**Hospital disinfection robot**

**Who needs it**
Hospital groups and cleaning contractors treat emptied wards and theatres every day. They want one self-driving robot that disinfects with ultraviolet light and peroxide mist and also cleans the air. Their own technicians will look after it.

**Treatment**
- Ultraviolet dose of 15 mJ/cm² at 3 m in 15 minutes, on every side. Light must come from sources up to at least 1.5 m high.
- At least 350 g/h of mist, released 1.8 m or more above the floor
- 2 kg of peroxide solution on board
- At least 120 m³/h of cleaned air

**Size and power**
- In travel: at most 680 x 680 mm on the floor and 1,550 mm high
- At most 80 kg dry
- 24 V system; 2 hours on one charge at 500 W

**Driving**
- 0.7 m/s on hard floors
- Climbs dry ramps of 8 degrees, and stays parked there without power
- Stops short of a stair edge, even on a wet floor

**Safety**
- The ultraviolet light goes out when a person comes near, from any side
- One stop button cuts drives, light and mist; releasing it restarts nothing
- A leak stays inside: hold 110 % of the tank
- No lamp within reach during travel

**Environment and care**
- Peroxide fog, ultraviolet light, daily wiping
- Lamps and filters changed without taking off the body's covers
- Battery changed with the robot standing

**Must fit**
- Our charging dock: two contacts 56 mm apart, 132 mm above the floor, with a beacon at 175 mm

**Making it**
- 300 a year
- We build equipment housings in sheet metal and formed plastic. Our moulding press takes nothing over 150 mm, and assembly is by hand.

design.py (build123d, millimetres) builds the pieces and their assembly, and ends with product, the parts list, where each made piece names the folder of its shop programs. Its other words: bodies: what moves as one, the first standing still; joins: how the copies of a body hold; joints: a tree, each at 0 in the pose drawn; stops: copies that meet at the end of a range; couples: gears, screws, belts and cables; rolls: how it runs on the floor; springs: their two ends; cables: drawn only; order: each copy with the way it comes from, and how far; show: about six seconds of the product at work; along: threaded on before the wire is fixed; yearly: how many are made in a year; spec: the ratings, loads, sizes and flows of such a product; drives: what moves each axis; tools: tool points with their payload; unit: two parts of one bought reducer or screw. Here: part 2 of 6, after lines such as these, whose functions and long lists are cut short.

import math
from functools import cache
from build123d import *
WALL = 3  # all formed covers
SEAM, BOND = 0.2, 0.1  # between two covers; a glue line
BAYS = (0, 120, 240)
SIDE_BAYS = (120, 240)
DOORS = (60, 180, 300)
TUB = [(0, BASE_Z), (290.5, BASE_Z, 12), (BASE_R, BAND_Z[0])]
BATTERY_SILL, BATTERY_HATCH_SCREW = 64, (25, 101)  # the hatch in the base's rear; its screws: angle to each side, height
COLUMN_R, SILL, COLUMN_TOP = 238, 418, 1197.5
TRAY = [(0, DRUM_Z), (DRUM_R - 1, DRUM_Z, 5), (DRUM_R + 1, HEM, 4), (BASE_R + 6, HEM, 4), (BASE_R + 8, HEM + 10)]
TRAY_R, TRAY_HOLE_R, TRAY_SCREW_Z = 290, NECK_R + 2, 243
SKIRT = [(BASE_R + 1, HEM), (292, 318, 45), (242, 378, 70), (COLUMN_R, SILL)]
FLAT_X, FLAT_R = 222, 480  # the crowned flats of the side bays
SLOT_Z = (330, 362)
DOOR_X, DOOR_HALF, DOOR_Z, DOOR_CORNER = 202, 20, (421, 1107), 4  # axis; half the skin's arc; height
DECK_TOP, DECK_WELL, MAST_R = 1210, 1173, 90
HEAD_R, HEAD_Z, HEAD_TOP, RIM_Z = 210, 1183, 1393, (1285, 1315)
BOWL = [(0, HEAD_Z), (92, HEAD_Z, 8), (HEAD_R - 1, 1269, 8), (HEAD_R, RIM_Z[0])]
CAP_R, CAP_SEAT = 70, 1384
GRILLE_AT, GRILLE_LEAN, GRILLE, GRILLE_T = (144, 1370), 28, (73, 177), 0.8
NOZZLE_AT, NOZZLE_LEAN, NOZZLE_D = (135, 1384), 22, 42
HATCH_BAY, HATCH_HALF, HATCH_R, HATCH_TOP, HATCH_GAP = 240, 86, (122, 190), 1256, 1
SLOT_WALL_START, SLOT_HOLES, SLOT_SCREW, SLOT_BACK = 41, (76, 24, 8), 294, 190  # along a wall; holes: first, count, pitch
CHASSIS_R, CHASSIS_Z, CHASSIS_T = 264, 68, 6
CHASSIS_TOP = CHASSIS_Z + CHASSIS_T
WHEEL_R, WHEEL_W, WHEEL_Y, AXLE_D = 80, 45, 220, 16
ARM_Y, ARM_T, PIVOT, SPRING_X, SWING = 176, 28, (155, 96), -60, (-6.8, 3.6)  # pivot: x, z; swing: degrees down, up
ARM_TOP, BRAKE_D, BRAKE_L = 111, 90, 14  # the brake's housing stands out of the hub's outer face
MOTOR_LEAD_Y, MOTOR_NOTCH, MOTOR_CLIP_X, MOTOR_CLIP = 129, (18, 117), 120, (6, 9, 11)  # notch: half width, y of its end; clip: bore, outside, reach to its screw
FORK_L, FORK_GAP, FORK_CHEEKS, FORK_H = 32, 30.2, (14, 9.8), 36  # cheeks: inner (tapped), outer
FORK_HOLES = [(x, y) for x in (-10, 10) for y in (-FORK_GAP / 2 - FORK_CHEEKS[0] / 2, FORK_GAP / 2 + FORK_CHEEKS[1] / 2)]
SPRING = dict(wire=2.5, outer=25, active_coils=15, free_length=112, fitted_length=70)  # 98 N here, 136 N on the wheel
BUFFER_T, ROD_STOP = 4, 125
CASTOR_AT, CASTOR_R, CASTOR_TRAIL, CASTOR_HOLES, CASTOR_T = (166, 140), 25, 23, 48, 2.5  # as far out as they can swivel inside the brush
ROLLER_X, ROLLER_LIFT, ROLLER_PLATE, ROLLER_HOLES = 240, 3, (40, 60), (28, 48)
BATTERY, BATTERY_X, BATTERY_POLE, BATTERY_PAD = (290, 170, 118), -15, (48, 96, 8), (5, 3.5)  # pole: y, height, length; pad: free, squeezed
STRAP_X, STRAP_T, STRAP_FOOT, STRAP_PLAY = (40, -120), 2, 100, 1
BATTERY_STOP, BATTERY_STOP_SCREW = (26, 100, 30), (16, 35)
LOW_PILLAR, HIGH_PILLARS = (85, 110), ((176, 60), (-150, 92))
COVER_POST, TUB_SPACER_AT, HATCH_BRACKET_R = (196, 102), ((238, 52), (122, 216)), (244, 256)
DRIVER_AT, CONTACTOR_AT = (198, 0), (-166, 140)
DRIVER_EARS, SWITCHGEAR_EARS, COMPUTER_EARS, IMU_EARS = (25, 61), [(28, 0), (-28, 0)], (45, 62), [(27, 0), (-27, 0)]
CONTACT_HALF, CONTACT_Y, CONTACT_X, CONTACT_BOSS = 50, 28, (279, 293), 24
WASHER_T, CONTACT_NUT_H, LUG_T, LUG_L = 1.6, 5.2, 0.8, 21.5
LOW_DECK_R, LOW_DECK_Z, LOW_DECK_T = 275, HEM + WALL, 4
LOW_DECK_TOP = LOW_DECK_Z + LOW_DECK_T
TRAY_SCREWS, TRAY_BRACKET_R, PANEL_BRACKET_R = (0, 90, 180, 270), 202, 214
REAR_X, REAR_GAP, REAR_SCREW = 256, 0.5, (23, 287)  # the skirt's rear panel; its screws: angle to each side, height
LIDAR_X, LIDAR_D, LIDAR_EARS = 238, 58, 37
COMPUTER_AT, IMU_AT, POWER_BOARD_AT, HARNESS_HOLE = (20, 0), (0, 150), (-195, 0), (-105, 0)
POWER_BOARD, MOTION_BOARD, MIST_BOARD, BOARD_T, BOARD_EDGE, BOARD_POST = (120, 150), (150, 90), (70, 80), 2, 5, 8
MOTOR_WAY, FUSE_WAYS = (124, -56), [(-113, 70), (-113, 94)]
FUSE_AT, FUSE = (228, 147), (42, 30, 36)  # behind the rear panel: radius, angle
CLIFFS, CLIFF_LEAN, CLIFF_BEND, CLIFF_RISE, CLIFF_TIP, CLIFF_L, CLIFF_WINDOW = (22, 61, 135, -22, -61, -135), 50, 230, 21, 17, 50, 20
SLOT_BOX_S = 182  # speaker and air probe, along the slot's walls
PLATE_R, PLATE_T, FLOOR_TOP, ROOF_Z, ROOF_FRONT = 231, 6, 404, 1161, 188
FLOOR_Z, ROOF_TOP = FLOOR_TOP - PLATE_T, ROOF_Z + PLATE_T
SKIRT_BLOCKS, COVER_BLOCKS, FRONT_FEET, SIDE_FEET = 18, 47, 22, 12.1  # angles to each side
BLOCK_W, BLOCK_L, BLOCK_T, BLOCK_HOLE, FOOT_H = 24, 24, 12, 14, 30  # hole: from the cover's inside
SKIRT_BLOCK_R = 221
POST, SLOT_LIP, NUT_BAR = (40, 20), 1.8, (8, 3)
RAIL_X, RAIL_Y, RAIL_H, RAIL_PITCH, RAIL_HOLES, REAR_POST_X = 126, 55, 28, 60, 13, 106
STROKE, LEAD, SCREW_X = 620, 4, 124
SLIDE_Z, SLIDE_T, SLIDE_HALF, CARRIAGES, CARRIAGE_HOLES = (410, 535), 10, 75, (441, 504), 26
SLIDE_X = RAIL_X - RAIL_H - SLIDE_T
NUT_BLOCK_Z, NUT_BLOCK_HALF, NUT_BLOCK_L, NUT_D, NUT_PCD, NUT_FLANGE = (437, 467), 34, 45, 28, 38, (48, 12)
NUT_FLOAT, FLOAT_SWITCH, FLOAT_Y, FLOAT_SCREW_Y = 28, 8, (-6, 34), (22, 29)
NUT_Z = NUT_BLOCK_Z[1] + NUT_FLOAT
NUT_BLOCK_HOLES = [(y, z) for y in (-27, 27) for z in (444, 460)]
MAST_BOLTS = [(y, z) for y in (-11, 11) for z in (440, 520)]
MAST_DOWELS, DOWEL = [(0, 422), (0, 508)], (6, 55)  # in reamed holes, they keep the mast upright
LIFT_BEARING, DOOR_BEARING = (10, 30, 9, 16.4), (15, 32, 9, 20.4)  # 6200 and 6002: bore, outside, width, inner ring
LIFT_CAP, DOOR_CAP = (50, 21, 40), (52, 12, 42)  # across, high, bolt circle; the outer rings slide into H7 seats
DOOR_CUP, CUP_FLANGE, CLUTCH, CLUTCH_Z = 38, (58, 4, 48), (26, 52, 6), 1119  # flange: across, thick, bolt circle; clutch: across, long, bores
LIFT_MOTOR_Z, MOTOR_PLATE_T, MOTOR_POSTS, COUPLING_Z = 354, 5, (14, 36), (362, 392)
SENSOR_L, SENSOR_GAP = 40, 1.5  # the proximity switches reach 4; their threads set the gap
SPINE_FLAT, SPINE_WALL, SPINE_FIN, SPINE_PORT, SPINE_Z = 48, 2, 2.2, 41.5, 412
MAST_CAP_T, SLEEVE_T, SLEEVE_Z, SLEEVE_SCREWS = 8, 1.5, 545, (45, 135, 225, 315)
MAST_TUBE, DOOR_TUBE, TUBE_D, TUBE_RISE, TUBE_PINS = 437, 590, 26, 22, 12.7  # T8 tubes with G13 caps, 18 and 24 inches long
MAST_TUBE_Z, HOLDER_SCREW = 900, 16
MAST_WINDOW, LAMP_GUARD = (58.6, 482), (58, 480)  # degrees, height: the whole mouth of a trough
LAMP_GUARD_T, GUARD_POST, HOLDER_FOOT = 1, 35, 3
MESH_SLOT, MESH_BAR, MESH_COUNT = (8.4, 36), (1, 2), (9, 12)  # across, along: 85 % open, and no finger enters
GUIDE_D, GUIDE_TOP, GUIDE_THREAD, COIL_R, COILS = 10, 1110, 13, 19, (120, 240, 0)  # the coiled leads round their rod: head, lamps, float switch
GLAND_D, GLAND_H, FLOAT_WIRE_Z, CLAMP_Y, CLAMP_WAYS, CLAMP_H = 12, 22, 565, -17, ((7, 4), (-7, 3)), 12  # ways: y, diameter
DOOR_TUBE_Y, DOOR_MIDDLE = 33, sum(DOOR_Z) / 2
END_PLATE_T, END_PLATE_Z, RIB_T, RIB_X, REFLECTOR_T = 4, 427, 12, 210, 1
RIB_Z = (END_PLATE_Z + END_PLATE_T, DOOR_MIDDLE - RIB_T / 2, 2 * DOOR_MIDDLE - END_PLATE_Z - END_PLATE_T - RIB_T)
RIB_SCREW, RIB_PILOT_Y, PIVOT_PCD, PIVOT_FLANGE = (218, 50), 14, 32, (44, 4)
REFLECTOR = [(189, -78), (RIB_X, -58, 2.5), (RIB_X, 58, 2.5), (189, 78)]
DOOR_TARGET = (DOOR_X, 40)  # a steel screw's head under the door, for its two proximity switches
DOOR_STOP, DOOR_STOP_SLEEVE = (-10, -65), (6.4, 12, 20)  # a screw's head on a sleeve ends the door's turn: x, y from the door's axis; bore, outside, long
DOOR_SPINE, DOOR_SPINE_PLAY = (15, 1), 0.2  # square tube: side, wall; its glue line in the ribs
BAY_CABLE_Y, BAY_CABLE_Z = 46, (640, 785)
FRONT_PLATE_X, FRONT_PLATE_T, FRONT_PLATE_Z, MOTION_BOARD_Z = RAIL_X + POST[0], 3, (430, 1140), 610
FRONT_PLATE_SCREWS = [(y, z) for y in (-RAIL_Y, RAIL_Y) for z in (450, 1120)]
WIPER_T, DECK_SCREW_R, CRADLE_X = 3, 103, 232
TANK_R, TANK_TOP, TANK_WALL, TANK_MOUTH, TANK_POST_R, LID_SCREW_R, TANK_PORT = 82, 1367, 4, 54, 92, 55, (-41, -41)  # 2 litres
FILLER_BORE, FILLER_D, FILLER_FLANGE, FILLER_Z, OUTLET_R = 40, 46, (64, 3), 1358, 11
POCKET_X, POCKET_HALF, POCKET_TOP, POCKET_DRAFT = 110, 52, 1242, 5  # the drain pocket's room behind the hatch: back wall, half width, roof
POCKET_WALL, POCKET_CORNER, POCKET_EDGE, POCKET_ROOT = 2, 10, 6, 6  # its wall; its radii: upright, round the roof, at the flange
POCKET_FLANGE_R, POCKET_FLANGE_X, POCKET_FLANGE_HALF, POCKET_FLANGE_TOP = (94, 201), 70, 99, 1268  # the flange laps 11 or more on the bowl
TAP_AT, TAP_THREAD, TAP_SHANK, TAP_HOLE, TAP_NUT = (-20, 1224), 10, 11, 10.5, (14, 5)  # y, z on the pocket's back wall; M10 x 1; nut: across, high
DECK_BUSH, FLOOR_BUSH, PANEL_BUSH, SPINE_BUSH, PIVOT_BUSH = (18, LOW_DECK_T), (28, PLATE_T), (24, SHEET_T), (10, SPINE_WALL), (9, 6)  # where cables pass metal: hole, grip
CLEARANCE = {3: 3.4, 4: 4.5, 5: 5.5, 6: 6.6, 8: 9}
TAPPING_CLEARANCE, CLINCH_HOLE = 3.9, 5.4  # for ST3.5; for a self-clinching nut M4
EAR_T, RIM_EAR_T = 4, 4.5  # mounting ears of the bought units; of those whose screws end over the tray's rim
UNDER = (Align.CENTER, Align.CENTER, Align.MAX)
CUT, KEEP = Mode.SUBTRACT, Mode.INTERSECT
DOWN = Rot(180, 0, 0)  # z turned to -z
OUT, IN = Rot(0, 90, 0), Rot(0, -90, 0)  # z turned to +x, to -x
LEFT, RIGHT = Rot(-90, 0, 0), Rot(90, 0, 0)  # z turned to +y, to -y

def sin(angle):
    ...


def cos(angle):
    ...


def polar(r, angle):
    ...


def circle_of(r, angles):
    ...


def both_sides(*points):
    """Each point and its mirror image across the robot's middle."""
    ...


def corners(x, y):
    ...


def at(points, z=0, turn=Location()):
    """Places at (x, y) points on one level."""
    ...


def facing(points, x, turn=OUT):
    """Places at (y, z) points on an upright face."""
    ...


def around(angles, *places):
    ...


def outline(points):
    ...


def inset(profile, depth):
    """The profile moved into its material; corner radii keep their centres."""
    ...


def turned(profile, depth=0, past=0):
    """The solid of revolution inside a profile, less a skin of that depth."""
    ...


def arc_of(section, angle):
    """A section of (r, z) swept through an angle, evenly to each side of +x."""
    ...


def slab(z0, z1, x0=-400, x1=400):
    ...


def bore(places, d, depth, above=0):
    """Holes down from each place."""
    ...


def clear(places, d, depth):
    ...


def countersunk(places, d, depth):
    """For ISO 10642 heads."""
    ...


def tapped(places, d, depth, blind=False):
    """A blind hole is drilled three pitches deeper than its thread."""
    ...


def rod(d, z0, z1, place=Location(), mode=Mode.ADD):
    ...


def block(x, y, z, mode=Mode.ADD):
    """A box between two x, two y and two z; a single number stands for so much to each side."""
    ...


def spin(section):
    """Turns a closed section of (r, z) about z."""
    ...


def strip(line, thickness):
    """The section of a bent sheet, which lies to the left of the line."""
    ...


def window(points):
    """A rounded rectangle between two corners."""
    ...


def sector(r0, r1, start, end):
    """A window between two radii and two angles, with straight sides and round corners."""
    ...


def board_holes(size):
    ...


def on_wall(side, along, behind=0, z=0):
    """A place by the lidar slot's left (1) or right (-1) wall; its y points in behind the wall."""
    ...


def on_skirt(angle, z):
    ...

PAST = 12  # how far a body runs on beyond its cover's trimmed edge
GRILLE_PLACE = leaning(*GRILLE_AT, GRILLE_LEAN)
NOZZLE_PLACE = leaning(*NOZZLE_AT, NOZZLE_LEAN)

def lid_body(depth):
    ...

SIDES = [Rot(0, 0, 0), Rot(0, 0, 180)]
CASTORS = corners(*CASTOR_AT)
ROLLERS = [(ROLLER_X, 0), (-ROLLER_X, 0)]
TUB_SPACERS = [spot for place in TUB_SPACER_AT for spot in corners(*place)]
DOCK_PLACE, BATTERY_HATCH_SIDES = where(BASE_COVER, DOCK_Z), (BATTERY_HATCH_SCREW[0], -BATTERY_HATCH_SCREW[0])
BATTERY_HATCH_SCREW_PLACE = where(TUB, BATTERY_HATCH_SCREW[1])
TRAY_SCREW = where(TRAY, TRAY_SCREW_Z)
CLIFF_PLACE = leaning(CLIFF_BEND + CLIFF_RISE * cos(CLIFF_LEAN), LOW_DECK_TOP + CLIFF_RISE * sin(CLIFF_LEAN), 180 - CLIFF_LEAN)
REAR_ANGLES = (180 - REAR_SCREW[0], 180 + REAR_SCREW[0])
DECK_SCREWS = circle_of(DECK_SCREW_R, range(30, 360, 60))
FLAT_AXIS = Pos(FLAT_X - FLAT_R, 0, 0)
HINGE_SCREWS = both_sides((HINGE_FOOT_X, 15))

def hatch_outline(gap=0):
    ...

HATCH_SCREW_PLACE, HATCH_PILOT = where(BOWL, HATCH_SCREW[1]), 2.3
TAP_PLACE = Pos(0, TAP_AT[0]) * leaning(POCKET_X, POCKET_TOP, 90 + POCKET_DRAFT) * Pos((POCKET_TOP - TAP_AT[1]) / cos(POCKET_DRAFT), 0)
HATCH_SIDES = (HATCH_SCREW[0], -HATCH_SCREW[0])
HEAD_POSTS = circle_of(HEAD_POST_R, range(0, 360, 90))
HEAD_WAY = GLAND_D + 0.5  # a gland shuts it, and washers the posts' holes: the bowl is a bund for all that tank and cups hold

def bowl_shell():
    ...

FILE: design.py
def make_head_bowl():
    with BuildPart() as bowl:
        add(bowl_shell())
        add(slab(HEAD_Z - 1, RIM_Z[0] - BOND), mode=KEEP)
        extrude(Rot(0, 0, HATCH_BAY) * Pos(0, 0, HEAD_Z) * hatch_outline(HATCH_GAP), amount=100, mode=CUT)
        bore([Pos(0, 0, HEAD_Z + WALL)], HEAD_WAY, WALL + 1, above=1)
        clear(at(HEAD_POSTS, HEAD_Z + WALL), 5, WALL + 1)
    return bowl.part


def make_head_hatch():
    with BuildPart() as hatch:
        extrude(Pos(0, 0, HEAD_Z) * hatch_outline(), amount=HATCH_TOP - HEAD_Z)
        add(bowl_shell().rotate(Axis.Z, 180), mode=KEEP)
        bore(around(HATCH_SIDES, HATCH_SCREW_PLACE), 3.4, WALL + 1, above=1)
    return hatch.part


def pocket_outline():
    with BuildSketch() as flange:
        Circle(POCKET_FLANGE_R[1])
        Circle(POCKET_FLANGE_R[0], mode=CUT)
        add(window([(POCKET_FLANGE_X, -POCKET_FLANGE_HALF), (HEAD_R, POCKET_FLANGE_HALF), 0]), mode=KEEP)
        fillet(flange.vertices().filter_by(lambda v: abs(v.Y) > 1), POCKET_CORNER)
    return flange.face()


def pocket_body(grow):
    """All that lies under the drain pocket's dry face (0, which is the forming tool) or its wet face (POCKET_WALL)."""
    out = grow * (1 - sin(POCKET_DRAFT)) / cos(POCKET_DRAFT)  # the leaning walls are as thick as the roof
    half, top = POCKET_HALF + out, POCKET_TOP + grow
    with BuildPart() as room:
        extrude(Pos(0, 0, top) * window([(POCKET_X - out, -half), (HATCH_R[1], half), POCKET_CORNER + out]), amount=HEAD_Z - top, taper=-POCKET_DRAFT)
        fillet(room.edges().group_by(Axis.Z)[-1], POCKET_EDGE + grow)
    with BuildPart() as body:
        add(slab(HEAD_Z - PAST, RIM_Z[0], x0=0))
        add(turned(BOWL, WALL + grow, PAST).rotate(Axis.Z, 180), mode=CUT)
        add(room.part)
        fillet(body.edges(Select.NEW), POCKET_ROOT - grow)
    return body.part


def make_drain_pocket():
    """Shuts the bowl behind the hatch and houses the drain tap and its hose, so that the bund holds with the hatch on or off.
    Its flange is solvent-cemented in the bowl all round, and the bowl is then tested with water."""
    flange, wet, dry = pocket_outline(), pocket_body(POCKET_WALL), pocket_body(0)
    with BuildPart() as pocket:
        extrude(Pos(0, 0, HEAD_Z) * flange, amount=POCKET_FLANGE_TOP - HEAD_Z)
        add(wet, mode=KEEP)
        add(dry, mode=CUT)
        bore([TAP_PLACE], TAP_HOLE, POCKET_WALL + 1, above=1)
        bore(around(HATCH_SIDES, HATCH_SCREW_PLACE), HATCH_PILOT, WALL + POCKET_WALL + 1)
    return pocket.part


def make_hatch_block():
    """Cemented on the drain pocket's flange, it takes a hatch screw in a blind hole, so that no spill gets out there."""
    with BuildPart() as part:
        with Locations(HATCH_SCREW_PLACE):
            Box(16, 24, 2 * (WALL + 11))
        add(turned(BOWL, WALL + POCKET_WALL + BOND, PAST).rotate(Axis.Z, 180), mode=KEEP)
        bore([HATCH_SCREW_PLACE], HATCH_PILOT, WALL + 8)
    return part.part


RIM_ARC = 359.9


def make_head_rim():
    with BuildPart() as rim:
        add(arc_of([(HEAD_R - WALL, RIM_Z[0]), (HEAD_R, RIM_Z[0]), (HEAD_R, RIM_Z[1]), (HEAD_R - WALL, RIM_Z[1])], RIM_ARC))
    return rim.part


def grille_outline(margin=0):
    return window([(-GRILLE[0] / 2 - margin, -GRILLE[1] / 2 - margin), (GRILLE[0] / 2 + margin, GRILLE[1] / 2 + margin), 3.2 if margin >= 0 else 6])


LID_SCREWS = circle_of(LID_SCREW_R, BAYS)
SPIGOT_D, GRILLE_LEDGE, FILLER_HOLE = 24, 5, FILLER_D + 0.4


def make_head_lid():
    with BuildPart() as lid:
        add(lid_body(0))
        add(lid_body(WALL), mode=CUT)
        add(slab(RIM_Z[1] + SEAM, HEAD_TOP + 10), mode=KEEP)
        for place in around(BAYS, GRILLE_PLACE):
            extrude(place * Pos(0, 0, -GRILLE_T) * grille_outline(0.2), amount=2, mode=CUT)
            extrude(place * grille_outline(-GRILLE_LEDGE), amount=-2 * WALL, mode=CUT)
        bore(around(DOORS, NOZZLE_PLACE), SPIGOT_D, WALL + 2, above=1)
        bore([Pos(0, 0, CAP_SEAT)], FILLER_HOLE, WALL + 1, above=1)
        countersunk(at(LID_SCREWS, CAP_SEAT), 3, WALL + 1)
    return lid.part


GRILLE_HOLE, GRILLE_PITCH, GRILLE_COUNT = 2, (5, 5), (13, 33)


def make_grille():
    holes = [Wire.make_circle(GRILLE_HOLE / 2).moved(place) for place in GridLocations(*GRILLE_PITCH, *GRILLE_COUNT).local_locations]
    with BuildPart() as grille:
        extrude(Face(grille_outline().outer_wire(), holes), amount=GRILLE_T, dir=(0, 0, 1))
    return grille.part


NOZZLE = [(10, -8), (SPIGOT_D / 2 - 0.6, -8), (SPIGOT_D / 2 - 0.1, -7.5), (SPIGOT_D / 2 - 0.1, 0.3), (NOZZLE_D / 2, 0.3), (NOZZLE_D / 2, 3), (NOZZLE_D / 2 - 3, 5), (12, 5), (10, 3)]


def make_nozzle():
    with BuildPart() as nozzle:
        spin(NOZZLE)
    return nozzle.part


FILLER_NECK = [(FILLER_BORE / 2, FILLER_Z), (FILLER_D / 2 - 1, FILLER_Z), (FILLER_D / 2, FILLER_Z + 2), (FILLER_D / 2, CAP_SEAT - WALL - FILLER_FLANGE[1]),
               (FILLER_FLANGE[0] / 2, CAP_SEAT - WALL - FILLER_FLANGE[1]), (FILLER_FLANGE[0] / 2, CAP_SEAT - WALL), (FILLER_D / 2, CAP_SEAT - WALL), (FILLER_D / 2, CAP_SEAT - 0.5),
               (FILLER_D / 2 - 0.5, CAP_SEAT), (FILLER_BORE / 2 + 1, CAP_SEAT), (FILLER_BORE / 2, CAP_SEAT - 3)]


def make_filler_neck():
    """Bonded tight under the lid's dish, it leads what is poured or spilt there into the tank."""
    with BuildPart() as neck:
        spin(FILLER_NECK)
    return neck.part


CAP_SEAL_Z, CAP_T, CAP_HUB, CAP_NOTCH = CAP_SEAT - 8, 4, 30, (66, 17)  # notch: centre, radius
PLUG_R, GROOVE_R = FILLER_BORE / 2 - 0.2, FILLER_BORE / 2 - 1.72  # the O-ring is squeezed 14 %
FILLER_CAP = [(1, CAP_SEAL_Z - 6), (PLUG_R - 1.5, CAP_SEAL_Z - 6), (PLUG_R, CAP_SEAL_Z - 4), (PLUG_R, CAP_SEAL_Z - 1.4), (GROOVE_R, CAP_SEAL_Z - 1.4), (GROOVE_R, CAP_SEAL_Z + 1.4),
              (PLUG_R, CAP_SEAL_Z + 1.4), (PLUG_R, CAP_SEAT), (CAP_HUB, CAP_SEAT), (CAP_HUB + 5, HEAD_TOP - CAP_T), (CAP_R - 1, HEAD_TOP - CAP_T), (CAP_R, HEAD_TOP - CAP_T + 1),
              (CAP_R, HEAD_TOP - 1), (CAP_R - 1, HEAD_TOP), (1, HEAD_TOP)]
CAP_NOTCHES = circle_of(CAP_NOTCH[0], (150, 330))


def make_filler_cap():
    """A vented plug with an O-ring. Gloved fingers hook under it at two notches."""
    with BuildPart() as cap:
        spin(FILLER_CAP)
        bore(at(CAP_NOTCHES, HEAD_TOP), 2 * CAP_NOTCH[1], CAP_T)
    return cap.part


# ---------------------------------------------------------------- chassis and suspension
FORKS = [Pos(PIVOT[0], s * ARM_Y, CHASSIS_TOP) * Rot(0, 0, 90 - 90 * s) for s in (1, -1)]
FORK_SCREWS = [fork * Pos(x, y, -CHASSIS_T) * DOWN for fork in FORKS for x, y in FORK_HOLES]
CASTOR_SCREWS = [(x + u, y + v) for x, y in CASTORS for u, v in corners(CASTOR_HOLES / 2, CASTOR_HOLES / 2)]
SPRING_RODS = both_sides((SPRING_X, ARM_Y))
ROLLER_SCREWS = [(x + u, v) for x, _ in ROLLERS for u, v in corners(ROLLER_HOLES[0] / 2, ROLLER_HOLES[1] / 2)]
STRAP_SCREWS = both_sides(*[(x, STRAP_FOOT) for x in STRAP_X])
BATTERY_STOPS = [Pos(BATTERY_X, 0, CHASSIS_TOP) * side * Pos(BATTERY[0] / 2 + BATTERY_PAD[1], 0, 0) for side in SIDES]
BATTERY_STOP_HOLES = at(both_sides(BATTERY_STOP_SCREW), STRAP_T)
BATTERY_STOP_SCREWS = [stop * hole for stop in BATTERY_STOPS for hole in BATTERY_STOP_HOLES]
HATCH_BRACKET_ANGLES = [180 + side for side in BATTERY_HATCH_SIDES]
HATCH_BRACKET_SCREWS = [polar(r, angle) for angle in HATCH_BRACKET_ANGLES for r in HATCH_BRACKET_R]
MOTOR_CLIP_SCREWS = both_sides((MOTOR_CLIP_X, MOTOR_LEAD_Y - MOTOR_CLIP[2]))
DRIVER_SCREWS = [(DRIVER_AT[0] + x, y) for x, y in corners(*DRIVER_EARS)]
SWITCHGEAR_SCREWS = [(CONTACTOR_AT[0] + ear, CONTACTOR_AT[1]) for ear, _ in SWITCHGEAR_EARS]


def make_chassis_plate():
    half, end = MOTOR_NOTCH
    with BuildPart() as plate:
        with BuildSketch(Plane.XY.offset(CHASSIS_Z)):
            Circle(CHASSIS_R)
            for s in (1, -1):  # wheel, swing arm and axle nut, and a notch in which the motor's lead drops with them
                notch = [(half, s * 145, 6), (half, s * end, 12), (-half, s * end, 12), (-half, s * 145, 6)]
                add(outline([(-85, s * 280), (105, s * 280), (105, s * 145, 6), *notch, (-34, s * 145, 6), (-34, s * 193, 4), (-85, s * 193, 4)]), mode=CUT)
                add(window([(-126, s * 136), (-92, s * 182), 10]), mode=CUT)
            add([window([(-72, -56), (72, 56), 20]), window([(168, -44), (212, 44), 12])], mode=CUT)
        extrude(amount=CHASSIS_T)
        tapped(at(CASTOR_SCREWS + ROLLER_SCREWS, CHASSIS_TOP), 6, CHASSIS_T)
        tapped(at(TUB_SPACERS + STRAP_SCREWS, CHASSIS_TOP) + BATTERY_STOP_SCREWS, 5, STRAP_T + CHASSIS_T)
        tapped(at(DRIVER_SCREWS + SWITCHGEAR_SCREWS + HATCH_BRACKET_SCREWS + MOTOR_CLIP_SCREWS, CHASSIS_TOP), 4, CHASSIS_T)
        clear(at(corners(*LOW_PILLAR), CHASSIS_TOP), 8, CHASSIS_T)
        clear(at(SPRING_RODS, CHASSIS_TOP), 6, CHASSIS_T)
        clear(at(corners(*COVER_POST), CHASSIS_TOP), 5, CHASSIS_T)
        countersunk(FORK_SCREWS, 5, CHASSIS_T)
    return plate.part

def under_tail(x):
    """A point of the underside of the arm's tail, which tapers so that it lands flat on its buffer."""
    return x, PIVOT[1] + (CHASSIS_TOP + BUFFER_T - PIVOT[1] + (x - PIVOT[0]) * sin(SWING[0])) / cos(SWING[0])


ARM = [(PIVOT[0] + 14, 82, 13), (PIVOT[0] + 14, ARM_TOP, 13), (SPRING_X - 14, ARM_TOP, 1), (*under_tail(SPRING_X - 14), 1),
       (*under_tail(-25), 9), (-20, 62, 14), (18, 62, 14), (52, 82, 30)]
ARM_BUSH_D, ARM_ROD_D, ARM_HOLE_D = 12, 15, 15  # the first is reamed H7
ARM_HOLES = [(x, PIVOT[1], ARM_T / 2) for x in range(30, 131, 20)]  # to lighten it
AXLE_SET = Pos(0, ARM_TOP, 0) * LEFT


def make_swing_arm():
    """Lies flat: its y is the height in the robot."""
    with BuildPart() as arm:
        extrude(outline(ARM), amount=ARM_T / 2, both=True)
        bore([Pos(*PIVOT, ARM_T / 2)], ARM_BUSH_D, ARM_T)
        bore([Pos(0, WHEEL_R, ARM_T / 2)], AXLE_D, ARM_T)
        bore([Pos(spot) for spot in ARM_HOLES], ARM_HOLE_D, ARM_T)
        bore([Pos(SPRING_X, ARM_TOP, 0) * LEFT], ARM_ROD_D, ARM_TOP - PIVOT[1])
        tapped([AXLE_SET], 6, ARM_TOP - WHEEL_R)
    return arm.part


FORK_PLAN, FORK_FLOOR = [(-FORK_L / 2, -FORK_GAP / 2 - FORK_CHEEKS[0]), (FORK_L / 2, FORK_GAP / 2 + FORK_CHEEKS[1]), 3], 5
FORK_PIN = Pos(0, FORK_GAP / 2 + FORK_CHEEKS[1], PIVOT[1] - CHASSIS_TOP) * LEFT


def make_pivot_fork():
    with BuildPart() as fork:
        extrude(window(FORK_PLAN), amount=FORK_H)
        block(FORK_L, FORK_GAP / 2, (FORK_FLOOR, FORK_H), CUT)
        bore([FORK_PIN], 10, FORK_CHEEKS[1])
        tapped([FORK_PIN * Pos(0, 0, -FORK_CHEEKS[1] - FORK_GAP)], 8, FORK_CHEEKS[0])
        tapped(at(FORK_HOLES, 0, DOWN), 5, 10, blind=True)
    return fork.part


ROD_TOP = ARM_TOP + SPRING["fitted_length"]
SPRING_ROD = [(0, CHASSIS_TOP), (5.1, CHASSIS_TOP), (5.5, CHASSIS_TOP + 0.4), (5.5, ROD_STOP), (9, ROD_STOP), (9.5, ROD_STOP + 0.5), (9.5, ROD_TOP), (14, ROD_TOP), (14, ROD_TOP + 4.5), (13.5, ROD_TOP + 5), (0, ROD_TOP + 5)]


def make_spring_rod():
    """Guides and seats the spring; its shoulder is the arm's upper stop."""
    with BuildPart() as part:
        spin(SPRING_ROD)
        tapped([Pos(0, 0, CHASSIS_TOP) * DOWN], 6, 14, blind=True)
    return part.part


def make_spring():
    return ring(SPRING["outer"] - 2 * SPRING["wire"], SPRING["outer"], SPRING["fitted_length"])


BASE_PILLAR, COLUMN_PILLAR = (20, LOW_DECK_Z - CHASSIS_TOP, 8), (20, FLOOR_Z - LOW_DECK_TOP, 6)  # across, length, thread


def pillar_section(d, length):
    return [(0, 0), (d / 2 - 0.5, 0), (d / 2, 0.5), (d / 2, length - 0.5), (d / 2 - 0.5, length), (0, length)]


def pillar(d, length, thread):
    with BuildPart() as part:
        spin(pillar_section(d, length))
        tapped([Pos(0, 0, length), DOWN], thread, 2.5 * thread, blind=True)
    return part.part


def make_base_pillar():
    return pillar(*BASE_PILLAR)


def make_column_pillar():
    return pillar(*COLUMN_PILLAR)


STRAP_HALF, STRAP_TOP = BATTERY[1] / 2 + STRAP_PLAY, CHASSIS_TOP + BATTERY[2] + STRAP_PLAY
STRAP = [(-STRAP_FOOT - 10, CHASSIS_TOP), (-STRAP_HALF, CHASSIS_TOP, 2 * STRAP_T), (-STRAP_HALF, STRAP_TOP, STRAP_T), (STRAP_HALF, STRAP_TOP, STRAP_T), (STRAP_HALF, CHASSIS_TOP, 2 * STRAP_T), (STRAP_FOOT + 10, CHASSIS_TOP)]


def make_battery_strap():
    """The battery slides in under the two straps, on the chassis."""
    with BuildPart() as strap:
        extrude(Plane.YZ * strip(STRAP, STRAP_T), amount=15, both=True)
        clear(at(both_sides((0, STRAP_FOOT)), CHASSIS_TOP + STRAP_T), 5, STRAP_T)
    return strap.part


BATTERY_STOP_LINE = [(0, BATTERY_STOP[2]), (0, 0, 2 * STRAP_T), (BATTERY_STOP[0], 0)]


def make_battery_stop():
    """Two of them squeeze the battery between foam pads; the rear one comes off by hand."""
    with BuildPart() as stop:
        extrude(Plane.XZ * strip(BATTERY_STOP_LINE, STRAP_T), amount=BATTERY_STOP[1] / 2, both=True)
        clear(BATTERY_STOP_HOLES, 5, STRAP_T)
    return stop.part


ANGLE_T, ANGLE_FOOT = 4, 19  # the brackets; the slot bracket's screw stands so far from its upright's face
SLOT_BRACKET = [(0, SLOT_Z[1] - 6 - LOW_DECK_TOP), (0, 0, 2 * ANGLE_T), (ANGLE_FOOT + 8, 0)]


def make_slot_bracket():
    with BuildPart() as bracket:
        extrude(Plane.YZ * strip(SLOT_BRACKET, ANGLE_T), amount=12, both=True)
        clear([Pos(0, ANGLE_FOOT, ANGLE_T)], 4, ANGLE_T)
        tapped([Pos(0, 0, sum(SLOT_Z) / 2 - LOW_DECK_TOP) * RIGHT], 4, ANGLE_T)
    return bracket.part


def inside_of(wall, z):
    """A point just behind a cover's straight wall."""
    (r0, z0), (r1, z1) = inset([p[:2] for p in wall], WALL + 0.25)
    return r0 + (r1 - r0) * (z - z0) / (z1 - z0), z


TRAY_BRACKET = [inside_of(TRAY[1:3], TRAY_SCREW_Z - 6), (*inside_of(TRAY[1:3], LOW_DECK_Z), 2 * ANGLE_T), (TRAY_BRACKET_R - 8, LOW_DECK_Z)]
PANEL_BRACKET = [(PANEL_BRACKET_R - 8, LOW_DECK_TOP), (*inside_of(SKIRT[:2], LOW_DECK_TOP), 2 * ANGLE_T), inside_of(SKIRT[:2], REAR_SCREW[1] + 9)]


def make_tray_bracket():
    with BuildPart() as bracket:
        extrude(Plane.XZ * strip(TRAY_BRACKET, ANGLE_T), amount=10, both=True)
        tapped([Pos(TRAY_BRACKET_R, 0, LOW_DECK_Z)], 4, ANGLE_T)
        tapped([TRAY_SCREW], 4, WALL + ANGLE_T + 1)
    return bracket.part


def make_panel_bracket():
    with BuildPart() as bracket:
        extrude(Plane.XZ * strip(PANEL_BRACKET, ANGLE_T), amount=10, both=True)
        clear([Pos(PANEL_BRACKET_R, 0, LOW_DECK_TOP + ANGLE_T)], 4, ANGLE_T)
        tapped([on_skirt(0, REAR_SCREW[1])], 4, WALL + ANGLE_T + 1)
    return bracket.part


HATCH_BRACKET = [(HATCH_BRACKET_R[0] - 7, CHASSIS_TOP), (*inside_of(TUB[1:], CHASSIS_TOP), 2 * ANGLE_T), inside_of(TUB[1:], BATTERY_HATCH_SCREW[1] + 5.5)]


def make_hatch_bracket():
    with BuildPart() as bracket:
        extrude(Plane.XZ * strip(HATCH_BRACKET, ANGLE_T), amount=10, both=True)
        clear(at([(r, 0) for r in HATCH_BRACKET_R], CHASSIS_TOP + ANGLE_T), 4, ANGLE_T)
        tapped([BATTERY_HATCH_SCREW_PLACE], 4, WALL + ANGLE_T + 1)
    return bracket.part


CLIFF_BRACKET = [(CLIFF_BEND - 26, LOW_DECK_TOP), (CLIFF_BEND, LOW_DECK_TOP, 2 * ANGLE_T), (CLIFF_BEND + 33 * cos(CLIFF_LEAN), LOW_DECK_TOP + 33 * sin(CLIFF_LEAN))]
CLIFF_SCREWS = at(both_sides((CLIFF_BEND - 19, 5.5)), LOW_DECK_TOP + ANGLE_T)


def make_cliff_bracket():
    with BuildPart() as bracket:
        extrude(Plane.XZ * strip(CLIFF_BRACKET, ANGLE_T), amount=12, both=True)
        clear(CLIFF_SCREWS, 4, ANGLE_T)
        tapped([CLIFF_PLACE], 12, ANGLE_T)  # M12 x 1
    return bracket.part


# The first nut holds a charging stud in its block. The lead's lug lies between that nut and a second one, under a spring washer, so no plastic is in the live joint.
LUG_SEAT = WASHER_T + CONTACT_NUT_H
STUD_L = CONTACT_X[1] - CONTACT_X[0] + 17
CHARGE_STUD = [(0, -STUD_L), (2.3, -STUD_L), (3, -STUD_L + 0.7), (3, -11), (2.3, -11), (2.3, -8), (3.2, -8), (3.2, 0), (10, 0), (10, 2), (9, 3), (0, 3)]


def make_charge_contact():
    with BuildPart() as stud:
        spin(CHARGE_STUD)
    return stud.part


# ---------------------------------------------------------------- decks, floor and roof
SLOT_BOXES = [on_wall(s, SLOT_BOX_S, WALL + 16, LOW_DECK_TOP) for s in (1, -1)]
SLOT_BRACKETS = [on_wall(s, SLOT_SCREW, WALL, LOW_DECK_TOP) for s in (1, -1)]
FUSE_PLACE = Rot(0, 0, FUSE_AT[1]) * Pos(FUSE_AT[0], 0, LOW_DECK_TOP)
DECK_WAYS = both_sides(MOTOR_WAY) + FUSE_WAYS
UNIT_SCREWS = ([box * Pos(x, 0, EAR_T) for box in SLOT_BOXES for x in (-47, 47)] + at(both_sides((LIDAR_X, LIDAR_EARS)), LOW_DECK_TOP + RIM_EAR_T)
               + at([(COMPUTER_AT[0] + x, y) for x, y in corners(*COMPUTER_EARS)] + [(IMU_AT[0] + x, IMU_AT[1]) for x, _ in IMU_EARS], LOW_DECK_TOP + EAR_T)
               + [FUSE_PLACE * Pos(x, 0, RIM_EAR_T) for x, _ in SWITCHGEAR_EARS])
BRACKET_SCREWS = ([bracket * Pos(0, ANGLE_FOOT, ANGLE_T) for bracket in SLOT_BRACKETS] + around(REAR_ANGLES, Pos(PANEL_BRACKET_R, 0, LOW_DECK_TOP + ANGLE_T))
                  + around(CLIFFS, *CLIFF_SCREWS))
POWER_BOARD_POSTS = [(POWER_BOARD_AT[0] + x, y) for x, y in board_holes(POWER_BOARD)]


def make_lower_deck():
    with BuildPart() as deck:
        with BuildSketch(Plane.XY.offset(LOW_DECK_Z)):
            Circle(LOW_DECK_R)
            with Locations((SCREW_X, 0), HARNESS_HOLE):
                Circle(28, mode=CUT)
            with Locations(*DECK_WAYS):
                Circle(DECK_BUSH[0] / 2, mode=CUT)
            add([turn * window([(LOW_DECK_R - 22, -11), (LOW_DECK_R + 10, 11), 5]) for turn in around(CLIFFS)], mode=CUT)
            for s in (1, -1):  # windows for air, and to lighten it
                add([sector(202, 260, s * 29, s * 54), sector(216, 260, s * 83, s * 97), sector(166, 260, s * 101, s * 128)], mode=CUT)
            add([window([(-50, -42), (78, 42), 12]), window([(-14, -182), (56, -86), 12]), window([(-60, 84), (56, 118), 12])], mode=CUT)
        extrude(amount=LOW_DECK_T)
        clear(at(corners(*LOW_PILLAR), LOW_DECK_TOP), 8, LOW_DECK_T)
        clear(at(both_sides(*HIGH_PILLARS), LOW_DECK_TOP), 6, LOW_DECK_T)
        clear(at(circle_of(TRAY_BRACKET_R, TRAY_SCREWS), LOW_DECK_TOP), 4, LOW_DECK_T)
        tapped(UNIT_SCREWS + BRACKET_SCREWS, 4, RIM_EAR_T + LOW_DECK_T)
        tapped(at(POWER_BOARD_POSTS, LOW_DECK_TOP), 3, LOW_DECK_T)
    return deck.part


POSTS = at(both_sides((RAIL_X + POST[0] / 2, RAIL_Y))) + around(SIDE_BAYS, Pos(REAR_POST_X, 0, 0) * Rot(0, 0, 90))
POST_PORTS = [post * Pos(s * POST[0] / 4, 0, 0) for post in POSTS for s in (1, -1)]
DOOR_AXES = around(DOORS, Pos(DOOR_X, 0, 0))
DOOR_CAP_HOLES, DOOR_CUP_HOLES = circle_of(DOOR_CAP[2] / 2, DOORS), circle_of(CUP_FLANGE[2] / 2, (90, 270))
LIFT_CAP_HOLES = circle_of(LIFT_CAP[2] / 2, BAYS)
MOTOR_POST_HOLES = corners(*MOTOR_POSTS)
DOOR_SENSORS = around(DOORS, *at(both_sides(DOOR_TARGET)))  # shut, open
DOOR_STOPS = [axis * Pos(*DOOR_STOP, FLOOR_TOP) for axis in DOOR_AXES]
SKIRT_BLOCK_ANGLES = [a + s * SKIRT_BLOCKS for a in DOORS for s in (1, -1)]
TOP_BLOCKS = around([a + s * COVER_BLOCKS for a in BAYS for s in (1, -1)], Pos(COLUMN_R - WALL, 0, ROOF_TOP))
FEET = (around((FRONT_FEET, -FRONT_FEET), Pos(COLUMN_R - WALL, 0, FLOOR_TOP))
        + around(SIDE_BAYS, *[FLAT_AXIS * Rot(0, 0, s * SIDE_FEET) * Pos(FLAT_R - WALL, 0, FLOOR_TOP) for s in (1, -1)]))
FRONT_WAY, BAY_WAY = (200, 0), (102, BAY_CABLE_Y)  # for the harness
FLOOR_WAYS = [Pos(*FRONT_WAY), *around(SIDE_BAYS, Pos(*BAY_WAY))]
FLOOR_GLANDS = at(circle_of(COIL_R, COILS), FLOOR_TOP)
RADAR, RADAR_EARS = (10, 30, 24), both_sides((-12, 7))
# The presence sensors look out through the covers. Their fields of 120 degrees stand 50 and 70 apart, so that neighbours overlap from 150 off the base outward.
RADAR_ANGLES = [angle + side for angle in DOORS for side in (25, 95)]
RADARS = around(RADAR_ANGLES, Pos(218, 0, ROOF_TOP))


def on_each(places, points, z=0, turn=Location()):
    return [place * spot for place in places for spot in at(points, z, turn)]


def column_plan():
    with BuildSketch() as plan:
        Circle(PLATE_R)
        for bay in around(SIDE_BAYS, FLAT_AXIS):
            with Locations(bay):
                Circle(FLAT_R - COLUMN_R + PLATE_R, mode=KEEP)
    return plan.sketch


def make_column_floor():
    with BuildPart() as floor:
        with BuildSketch(Plane.XY.offset(FLOOR_Z)):
            add(column_plan())
            add([sector(36, 86, angle - 23, angle + 23) for angle in range(0, 360, 60)], mode=CUT)
            for s in (1, -1):
                add([sector(100, 172, s * 42, s * 81), sector(130, 178, s * 104, s * 136), sector(178, 212, s * 82, s * 102), sector(180, 212, s * 27, s * 38)], mode=CUT)
            add(sector(100, 172, 158, 202), mode=CUT)
            with Locations(*DOOR_AXES):
                Circle(13, mode=CUT)
            with Locations(*FLOOR_WAYS):
                Circle(FLOOR_BUSH[0] / 2, mode=CUT)
            with Locations((SCREW_X, 0)):
                Circle(12, mode=CUT)
        extrude(amount=PLATE_T)
        top = Pos(0, 0, FLOOR_TOP)
        clear([top * port for port in POST_PORTS], 5, PLATE_T)
        clear(at(both_sides(*HIGH_PILLARS), FLOOR_TOP), 6, PLATE_T)
        bore(on_each(around(SIDE_BAYS), HINGE_SCREWS, FLOOR_TOP), TAPPING_CLEARANCE, PLATE_T)
        tapped(on_each(DOOR_AXES, DOOR_CAP_HOLES, FLOOR_TOP) + on_each([Pos(SCREW_X, 0, 0)], LIFT_CAP_HOLES, FLOOR_TOP), 4, PLATE_T)
        tapped(at(circle_of(SKIRT_BLOCK_R, SKIRT_BLOCK_ANGLES), FLOOR_TOP) + on_each(FEET, [(-BLOCK_HOLE, 0)]), 4, PLATE_T)
        tapped(on_each([Pos(SCREW_X, 0, 0)], MOTOR_POST_HOLES, FLOOR_TOP), 5, PLATE_T)
        tapped(DOOR_STOPS, 6, PLATE_T)
        tapped([top * sensor for sensor in DOOR_SENSORS], 8, PLATE_T)  # M8 x 1
        tapped(FLOOR_GLANDS, GLAND_D, PLATE_T)  # M12 x 1.5
        clear([top], 5, PLATE_T)
    return floor.part


def make_column_roof():
    with BuildPart() as roof:
        with BuildSketch(Plane.XY.offset(ROOF_Z)):
            add(column_plan())
            add(outline([(ROOF_FRONT, -200), (300, -200), (300, 200), (ROOF_FRONT, 200)]), mode=CUT)
            Circle(MAST_R + 3.5, mode=CUT)
            with Locations(*DOOR_AXES):
                Circle(DOOR_CUP / 2 + 0.2, mode=CUT)
            add([sector(122, 196, start, start + 32) for start in (90, 128, 210, 248)] + [sector(122, 166, angle - 13, angle + 15) for angle in DOORS], mode=CUT)
            with Locations(*circle_of(170, (34, -34))):
                Circle(22, mode=CUT)
        extrude(amount=PLATE_T)
        countersunk([Pos(0, 0, ROOF_TOP) * port for port in POST_PORTS], 5, PLATE_T)
        tapped(on_each(DOOR_AXES, DOOR_CUP_HOLES, ROOF_TOP) + on_each(RADARS, RADAR_EARS), 4, PLATE_T)
        tapped(at(DECK_SCREWS, ROOF_TOP) + on_each(TOP_BLOCKS, [(-BLOCK_HOLE, 0)]) + on_each([Pos(SCREW_X, 0, 0)], LIFT_CAP_HOLES, ROOF_TOP), 4, PLATE_T)
    return roof.part


def post_section():
    """20 x 40 with six 6 mm T-slots and two screw ports."""
    slot = outline([(1, 3.1), (-SLOT_LIP, 3.1), (-SLOT_LIP, 5.5), (-3.4, 5.5), (-6.1, 2.8), (-6.1, -2.8), (-3.4, -5.5), (-SLOT_LIP, -5.5), (-SLOT_LIP, -3.1), (1, -3.1)])
    with BuildSketch() as section:
        RectangleRounded(*POST, 1.5)
        add([place * slot for place in around((0, 180), Pos(POST[0] / 2, 0, 0)) + around((90, 270), *at(both_sides((POST[1] / 2, POST[0] / 4))))], mode=CUT)
        with GridLocations(POST[0] / 2, 0, 2, 1):
            Circle(2.1, mode=CUT)
        add(outline([(-2.6, -8.2), (2.6, -8.2), (2.6, -5.9), (6, -2.6), (6, 2.6), (2.6, 5.9), (2.6, 8.2), (-2.6, 8.2), (-2.6, 5.9), (-6, 2.6), (-6, -2.6), (-2.6, -5.9)]), mode=CUT)
        with GridLocations(POST[0] - 5.2, POST[1] - 5.2, 2, 2):
            Rectangle(2.2, 2.2, mode=CUT)
    return section.face()


POST_L, POST_THREAD = ROOF_Z - FLOOR_TOP, 17
POST_THREADS = [Pos(s * POST[0] / 4, 0, z) * turn for s in (1, -1) for z, turn in ((0, DOWN), (POST_L, Location()))]


def make_post():
    with BuildPart() as post:
        extrude(post_section(), amount=POST_L)
        bore(POST_THREADS, 5, POST_THREAD)
    return post.part


RAIL_L = POST_L - 4
RAIL_SCREWS = [(RAIL_PITCH * (k - (RAIL_HOLES - 1) / 2), 0) for k in range(RAIL_HOLES)]


def make_nut_bar():
    """Lies in a post's slot, behind a rail."""
    with BuildPart() as bar:
        Box(RAIL_L, *NUT_BAR, align=UNDER)
        tapped(at(RAIL_SCREWS), 4, NUT_BAR[1])
    return bar.part


# ---------------------------------------------------------------- head lift
CARRIAGE_SCREWS = [(s * RAIL_Y + y, middle + z) for s in (1, -1) for middle in CARRIAGES for y, z in corners(CARRIAGE_HOLES / 2, CARRIAGE_HOLES / 2)]
NUT_SCREWS = circle_of(NUT_PCD / 2, range(45, 360, 90))
FLOAT_Z = NUT_Z + NUT_FLANGE[1] + SENSOR_GAP
FLOAT_SCREWS = [(y, FLOAT_Z + FLOAT_SWITCH / 2) for y in FLOAT_SCREW_Y]


def make_slide_plate():
    with BuildPart() as plate:
        extrude(Plane.YZ.offset(SLIDE_X) * window([(-SLIDE_HALF, SLIDE_Z[0]), (SLIDE_HALF, SLIDE_Z[1]), 5]), amount=SLIDE_T)
        clear(facing(CARRIAGE_SCREWS, SLIDE_X + SLIDE_T), 4, SLIDE_T)
        tapped(facing(NUT_BLOCK_HOLES, SLIDE_X + SLIDE_T), 6, SLIDE_T)
        tapped(facing(FLOAT_SCREWS, SLIDE_X + SLIDE_T), 3, SLIDE_T)
        countersunk(facing(MAST_BOLTS, SLIDE_X + SLIDE_T), 6, SLIDE_T)
        bore(facing(MAST_DOWELS, SLIDE_X + SLIDE_T), DOWEL[0], SLIDE_T)
    return plate.part


NUT_BLOCK_X = (SLIDE_X + SLIDE_T, SLIDE_X + SLIDE_T + NUT_BLOCK_L)
NUT_BLOCK = [(NUT_BLOCK_X[0], -NUT_BLOCK_HALF), (NUT_BLOCK_X[1], -NUT_BLOCK_HALF, 2), (NUT_BLOCK_X[1], NUT_BLOCK_HALF, 2), (NUT_BLOCK_X[0], NUT_BLOCK_HALF)]


def make_nut_block():
    with BuildPart() as part:
        extrude(Pos(0, 0, NUT_BLOCK_Z[0]) * outline(NUT_BLOCK), amount=NUT_BLOCK_Z[1] - NUT_BLOCK_Z[0])
        top = Pos(SCREW_X, 0, NUT_BLOCK_Z[1])
        bore([top], NUT_D, 40)
        tapped(on_each([top], NUT_SCREWS), 4, 10, blind=True)
        clear(facing(NUT_BLOCK_HOLES, NUT_BLOCK_X[1]), 6, NUT_BLOCK_L)
    return part.part


SPACER_BOX = (SLIDE_X - SPINE_FLAT, 4)  # square tube: side, wall


def make_mast_spacer():
    side, wall = SPACER_BOX
    with BuildPart() as spacer:
        with BuildSketch(Plane((SPINE_FLAT + side / 2, 0, SPINE_Z))):
            Rectangle(side, side)
            Rectangle(side - 2 * wall, side - 2 * wall, mode=CUT)
        extrude(amount=SLIDE_Z[1] - SPINE_Z)
        clear(facing(MAST_BOLTS, SLIDE_X), 6, side)
        bore(facing(MAST_DOWELS, SLIDE_X), DOWEL[0], side)
    return spacer.part


def make_mast_nut_plate():
    x = SPINE_FLAT - SPINE_WALL
    with BuildPart() as plate:
        extrude(Plane.YZ.offset(x) * window([(-20, SPINE_Z + 2), (20, SLIDE_Z[1] - 4), 4]), amount=-PLATE_T)
        tapped(facing(MAST_BOLTS, x), 6, PLATE_T)
        bore(facing(MAST_DOWELS, x), DOWEL[0], PLATE_T)
    return plate.part


def housing_section(size, bearing, seat):
    """A cap over a bearing: the seat opens downward, the shoulder bears on the outer ring only."""
    r, h, bore_r = size[0] / 2, size[1], bearing[1] / 2
    return [(bore_r + 0.5, 0), (r - 0.5, 0), (r, 0.5), (r, h - 0.5), (r - 0.5, h), (bore_r - 3, h), (bore_r - 3, seat), (bore_r, seat), (bore_r, 0.5)]


LIFT_CAP_SECTION = housing_section(LIFT_CAP, LIFT_BEARING, 2 * LIFT_BEARING[2])
DOOR_CAP_SECTION = housing_section(DOOR_CAP, DOOR_BEARING, DOOR_BEARING[2])


def make_lift_bearing_cap():
    with BuildPart() as cap:
        spin(LIFT_CAP_SECTION)
        clear(at(LIFT_CAP_HOLES, LIFT_CAP[1]), 4, LIFT_CAP[1])
    return cap.part


def make_coil_guide():
    """The coiled leads slide on it; its top stays inside the raised mast."""
    with BuildPart() as guide:
        rod(GUIDE_D, FLOOR_TOP, GUIDE_TOP)
        tapped([Pos(0, 0, FLOOR_TOP) * DOWN], 5, GUIDE_THREAD, blind=True)
    return guide.part


LIFT_MOTOR_HOLES = circle_of(16, range(45, 360, 90))


def make_lift_motor_plate():
    with BuildPart() as plate:
        with BuildSketch():
            RectangleRounded(52, 2 * MOTOR_POSTS[1] + 20, 8)
            Circle(12.6, mode=CUT)
        extrude(amount=MOTOR_PLATE_T)
        clear(at(LIFT_MOTOR_HOLES, MOTOR_PLATE_T), 4, MOTOR_PLATE_T)
        clear(at(MOTOR_POST_HOLES, MOTOR_PLATE_T), 5, MOTOR_PLATE_T)
    return plate.part


LIFT_SENSORS = [(0, NUT_Z + NUT_FLANGE[1] / 2 + rise) for rise in (0, STROKE)]  # they see the nut's flange
LIFT_SENSOR_TIP = FRONT_PLATE_X + FRONT_PLATE_T - SCREW_X - NUT_FLANGE[0] / 2 - SENSOR_GAP
MOTION_BOARD_PLACE = Pos(FRONT_PLATE_X + FRONT_PLATE_T, 0, MOTION_BOARD_Z) * OUT
COLUMN_SOCKET, SOCKET_EARS, COLUMN_SOCKET_PLACE = (20, 56, 28), both_sides((0, 35)), Pos(FRONT_PLATE_X + FRONT_PLATE_T, 0, 882) * OUT


def make_front_plate():
    x = FRONT_PLATE_X + FRONT_PLATE_T
    with BuildPart() as plate:
        with BuildSketch(Plane.YZ.offset(FRONT_PLATE_X)):
            add(window([(-RAIL_Y - 10, FRONT_PLATE_Z[0]), (RAIL_Y + 10, FRONT_PLATE_Z[1]), 5]))
            add([window([(-40, z), (40, z + 160), 15]) for z in (710, 895)] + [window([(-30, MOTION_BOARD_Z - 60), (30, MOTION_BOARD_Z + 60), 15])], mode=CUT)
        extrude(amount=FRONT_PLATE_T)
        clear(facing(FRONT_PLATE_SCREWS, x), 4, FRONT_PLATE_T)
        tapped(facing(LIFT_SENSORS, x), 8, FRONT_PLATE_T)  # M8 x 1
        tapped(on_each([MOTION_BOARD_PLACE], board_holes(MOTION_BOARD)), 3, FRONT_PLATE_T)
        tapped(on_each([COLUMN_SOCKET_PLACE], SOCKET_EARS), 4, FRONT_PLATE_T)
    return plate.part


# ---------------------------------------------------------------- mast
def holders(x, y, middle, length, turn):
    """The two lamp holders of an upright tube, on a face at x."""
    return [Pos(x, y, middle) * turn * end * Pos(length / 2, 0, 0) for end in SIDES]


MAST_HOLDERS = around(BAYS, *holders(SPINE_FLAT, 0, MAST_TUBE_Z, MAST_TUBE, OUT))
SPINE_TOP = HEAD_Z - MAST_CAP_T
SPINE_PORTS = circle_of(SPINE_PORT, DOORS)
SPINE_WIRES = around(BAYS, *facing([(0, MAST_TUBE_Z + s * (MAST_TUBE / 2 + 36)) for s in (1, -1)], SPINE_FLAT)) + facing([(0, FLOAT_WIRE_Z)], SPINE_FLAT)
SPINE_HOLES = [(facing(MAST_BOLTS, SPINE_FLAT), CLEARANCE[6]), (on_each(MAST_HOLDERS, [(HOLDER_SCREW, 0)]), 3), (SPINE_WIRES, SPINE_BUSH[0])]


def spine_section():
    """A hollow hexagon with six fins: three of its troughs are the tubes' reflectors."""
    with BuildSketch() as section:
        RegularPolygon(SPINE_FLAT, 6, major_radius=False, rotation=30)
        add([fin * outline([(40, -SPINE_FIN / 2), (MAST_R - 2, -SPINE_FIN / 2, 1), (MAST_R - 2, SPINE_FIN / 2, 1), (40, SPINE_FIN / 2)]) for fin in around(range(30, 360, 60))])
        RegularPolygon(SPINE_FLAT - SPINE_WALL, 6, major_radius=False, rotation=30, mode=CUT)
        with Locations(*SPINE_PORTS):
            Circle(5.5)
            Circle(2.5, mode=CUT)
    return section.face()

def make_mast_spine():
    with BuildPart() as spine:
        extrude(Pos(0, 0, SPINE_Z) * spine_section(), amount=SPINE_TOP - SPINE_Z)
        bore(at(SPINE_PORTS, SPINE_TOP), 6, POST_THREAD)
        for places, d in SPINE_HOLES:
            bore(places, d, SPINE_WALL)
        bore(facing(MAST_DOWELS, SPINE_FLAT), DOWEL[0], SPINE_WALL)
    return spine.part


SLEEVE_ARC = 359.8
SLEEVE_SCREW = Pos(MAST_R, 0, HEAD_Z - MAST_CAP_T / 2) * OUT
LAMP_GUARD_R = SPINE_FLAT + HOLDER_FOOT + GUARD_POST + LAMP_GUARD_T
GUARD_SCREWS = facing([(0, MAST_TUBE_Z + s * (MAST_TUBE / 2 + HOLDER_SCREW)) for s in (1, -1)], LAMP_GUARD_R)
MESH = [(math.degrees(spot.position.X / (LAMP_GUARD_R - LAMP_GUARD_T)), MAST_TUBE_Z + spot.position.Y)  # angle, height
        for spot in GridLocations(MESH_SLOT[0] + MESH_BAR[0], MESH_SLOT[1] + MESH_BAR[1], *MESH_COUNT).local_locations]
MESH_ARC = math.degrees(MESH_SLOT[0] / (LAMP_GUARD_R - LAMP_GUARD_T))


def curved_wall(r, thickness, arc, height, middle=0):
    """Part of an upright tube, evenly to each side of +x."""
    low, high = middle - height / 2, middle + height / 2
    return arc_of([(r - thickness, low), (r, low), (r, high), (r - thickness, high)], arc)


def make_mast_sleeve():
    opening = curved_wall(MAST_R + 1, SLEEVE_T + 2, *MAST_WINDOW, MAST_TUBE_Z)
    with BuildPart() as sleeve:
        add(curved_wall(MAST_R, SLEEVE_T, SLEEVE_ARC, HEAD_Z - SLEEVE_Z, (HEAD_Z + SLEEVE_Z) / 2))
        add([bay * opening for bay in around(BAYS)], mode=CUT)
        clear(around(SLEEVE_SCREWS, SLEEVE_SCREW), 4, SLEEVE_T + 1)
    return sleeve.part


def make_lamp_guard():
    """Keeps fingers out of a window as it sinks into the deck. Its edges lean on the trough's fins; with the head up, two screws free it and the tube behind it."""
    opening = curved_wall(LAMP_GUARD_R + 1, LAMP_GUARD_T + 2, MESH_ARC, MESH_SLOT[1])
    with BuildPart() as guard:
        add(curved_wall(LAMP_GUARD_R, LAMP_GUARD_T, *LAMP_GUARD, MAST_TUBE_Z))
        add([Rot(0, 0, angle) * Pos(0, 0, z) * opening for angle, z in MESH], mode=CUT)
        clear(GUARD_SCREWS, 3, LAMP_GUARD_T + 1)
    return guard.part


def make_mast_cap():
    with BuildPart() as cap:
        rod(2 * (MAST_R - SLEEVE_T) - 0.2, SPINE_TOP, HEAD_Z)
        bore(at(circle_of(62, (30, 150, 210, 330, 120, 240)), HEAD_Z), 22, MAST_CAP_T)
        tapped([Pos(0, 0, HEAD_Z)], GLAND_D, MAST_CAP_T)  # M12 x 1.5
        tapped([Pos(0, CLAMP_Y, HEAD_Z)], 4, MAST_CAP_T)
        countersunk(at(SPINE_PORTS, HEAD_Z), 6, MAST_CAP_T)
        tapped(at(HEAD_POSTS, HEAD_Z), 5, MAST_CAP_T)
        tapped(around(SLEEVE_SCREWS, SLEEVE_SCREW), 4, 10, blind=True)
    return cap.part


def make_mast_wiper():
    with BuildPart() as wiper:
        rod(2 * DECK_SCREW_R + 20, ROOF_TOP, ROOF_TOP + WIPER_T)
        rod(2 * MAST_R - 0.6, ROOF_TOP, ROOF_TOP + WIPER_T, mode=CUT)
        bore(at(DECK_SCREWS, ROOF_TOP + WIPER_T), 8, WIPER_T)
    return wiper.part


# ---------------------------------------------------------------- lamp doors
DOOR_HOLDERS = [h for y in (DOOR_TUBE_Y, -DOOR_TUBE_Y) for h in holders(RIB_X - REFLECTOR_T, y, DOOR_MIDDLE, DOOR_TUBE, IN)]
REFLECTOR_SCREWS = [(s * RIB_PILOT_Y, z + RIB_T / 2) for z in RIB_Z for s in (1, -1)]
REFLECTOR_Z, DOOR_SPINE_X = (RIB_Z[0] + 0.5, RIB_Z[-1] + RIB_T - 0.5), RIB_X + DOOR_SPINE_PLAY + DOOR_SPINE[0] / 2
PIVOT_HOLES = circle_of(PIVOT_PCD / 2, (90, 180, 270))
DOOR_ENDS = [Pos(0, 0, END_PLATE_Z), Pos(0, 0, 2 * DOOR_MIDDLE - END_PLATE_Z) * DOWN]  # the end plates' outer faces; z points into the door


def make_door_skin():
    with BuildPart() as skin:
        add(arc_of([(COLUMN_R - WALL, DOOR_Z[0]), (COLUMN_R, DOOR_Z[0]), (COLUMN_R, DOOR_Z[1]), (COLUMN_R - WALL, DOOR_Z[1])], 2 * DOOR_HALF))
        fillet(skin.edges().filter_by(lambda edge: edge.length < 2 * WALL), DOOR_CORNER)
    return skin.part


def make_door_rib():
    with BuildPart() as rib:
        with BuildSketch():
            Circle(COLUMN_R - WALL)
            add(outline([(RIB_X, -78, 3), (250, -78), (250, 78), (RIB_X, 78, 3)]), mode=KEEP)
            with Locations((RIB_X, 0)):
                Rectangle(2 * (DOOR_SPINE[0] + DOOR_SPINE_PLAY), DOOR_SPINE[0] + 2 * DOOR_SPINE_PLAY, mode=CUT)
        extrude(amount=RIB_T)
        bore(at(both_sides(RIB_SCREW), RIB_T), 2.8, RIB_T)
        bore(facing([(s * RIB_PILOT_Y, RIB_T / 2) for s in (1, -1)], RIB_X, IN), 2.3, 11)
    return rib.part


def make_door_spine():
    """Bonded into the ribs behind the reflector, it carries the drive's torque down the door, so that the glass tubes bear none"""
    side, wall = DOOR_SPINE
    with BuildPart() as spine:
        with BuildSketch(Plane.XY.offset(REFLECTOR_Z[0])):
            with Locations((DOOR_SPINE_X, 0)):
                Rectangle(side, side)
                Rectangle(side - 2 * wall, side - 2 * wall, mode=CUT)
        extrude(amount=REFLECTOR_Z[1] - REFLECTOR_Z[0])
    return spine.part


def make_reflector():
    z0, z1 = REFLECTOR_Z
    with BuildPart() as reflector:
        extrude(Pos(0, 0, z0) * strip(REFLECTOR, REFLECTOR_T), amount=z1 - z0)
        bore(facing(REFLECTOR_SCREWS, RIB_X), 3.2, REFLECTOR_T)
        bore(on_each(DOOR_HOLDERS, [(HOLDER_SCREW, 0)]), CLEARANCE[3], REFLECTOR_T)
    return reflector.part
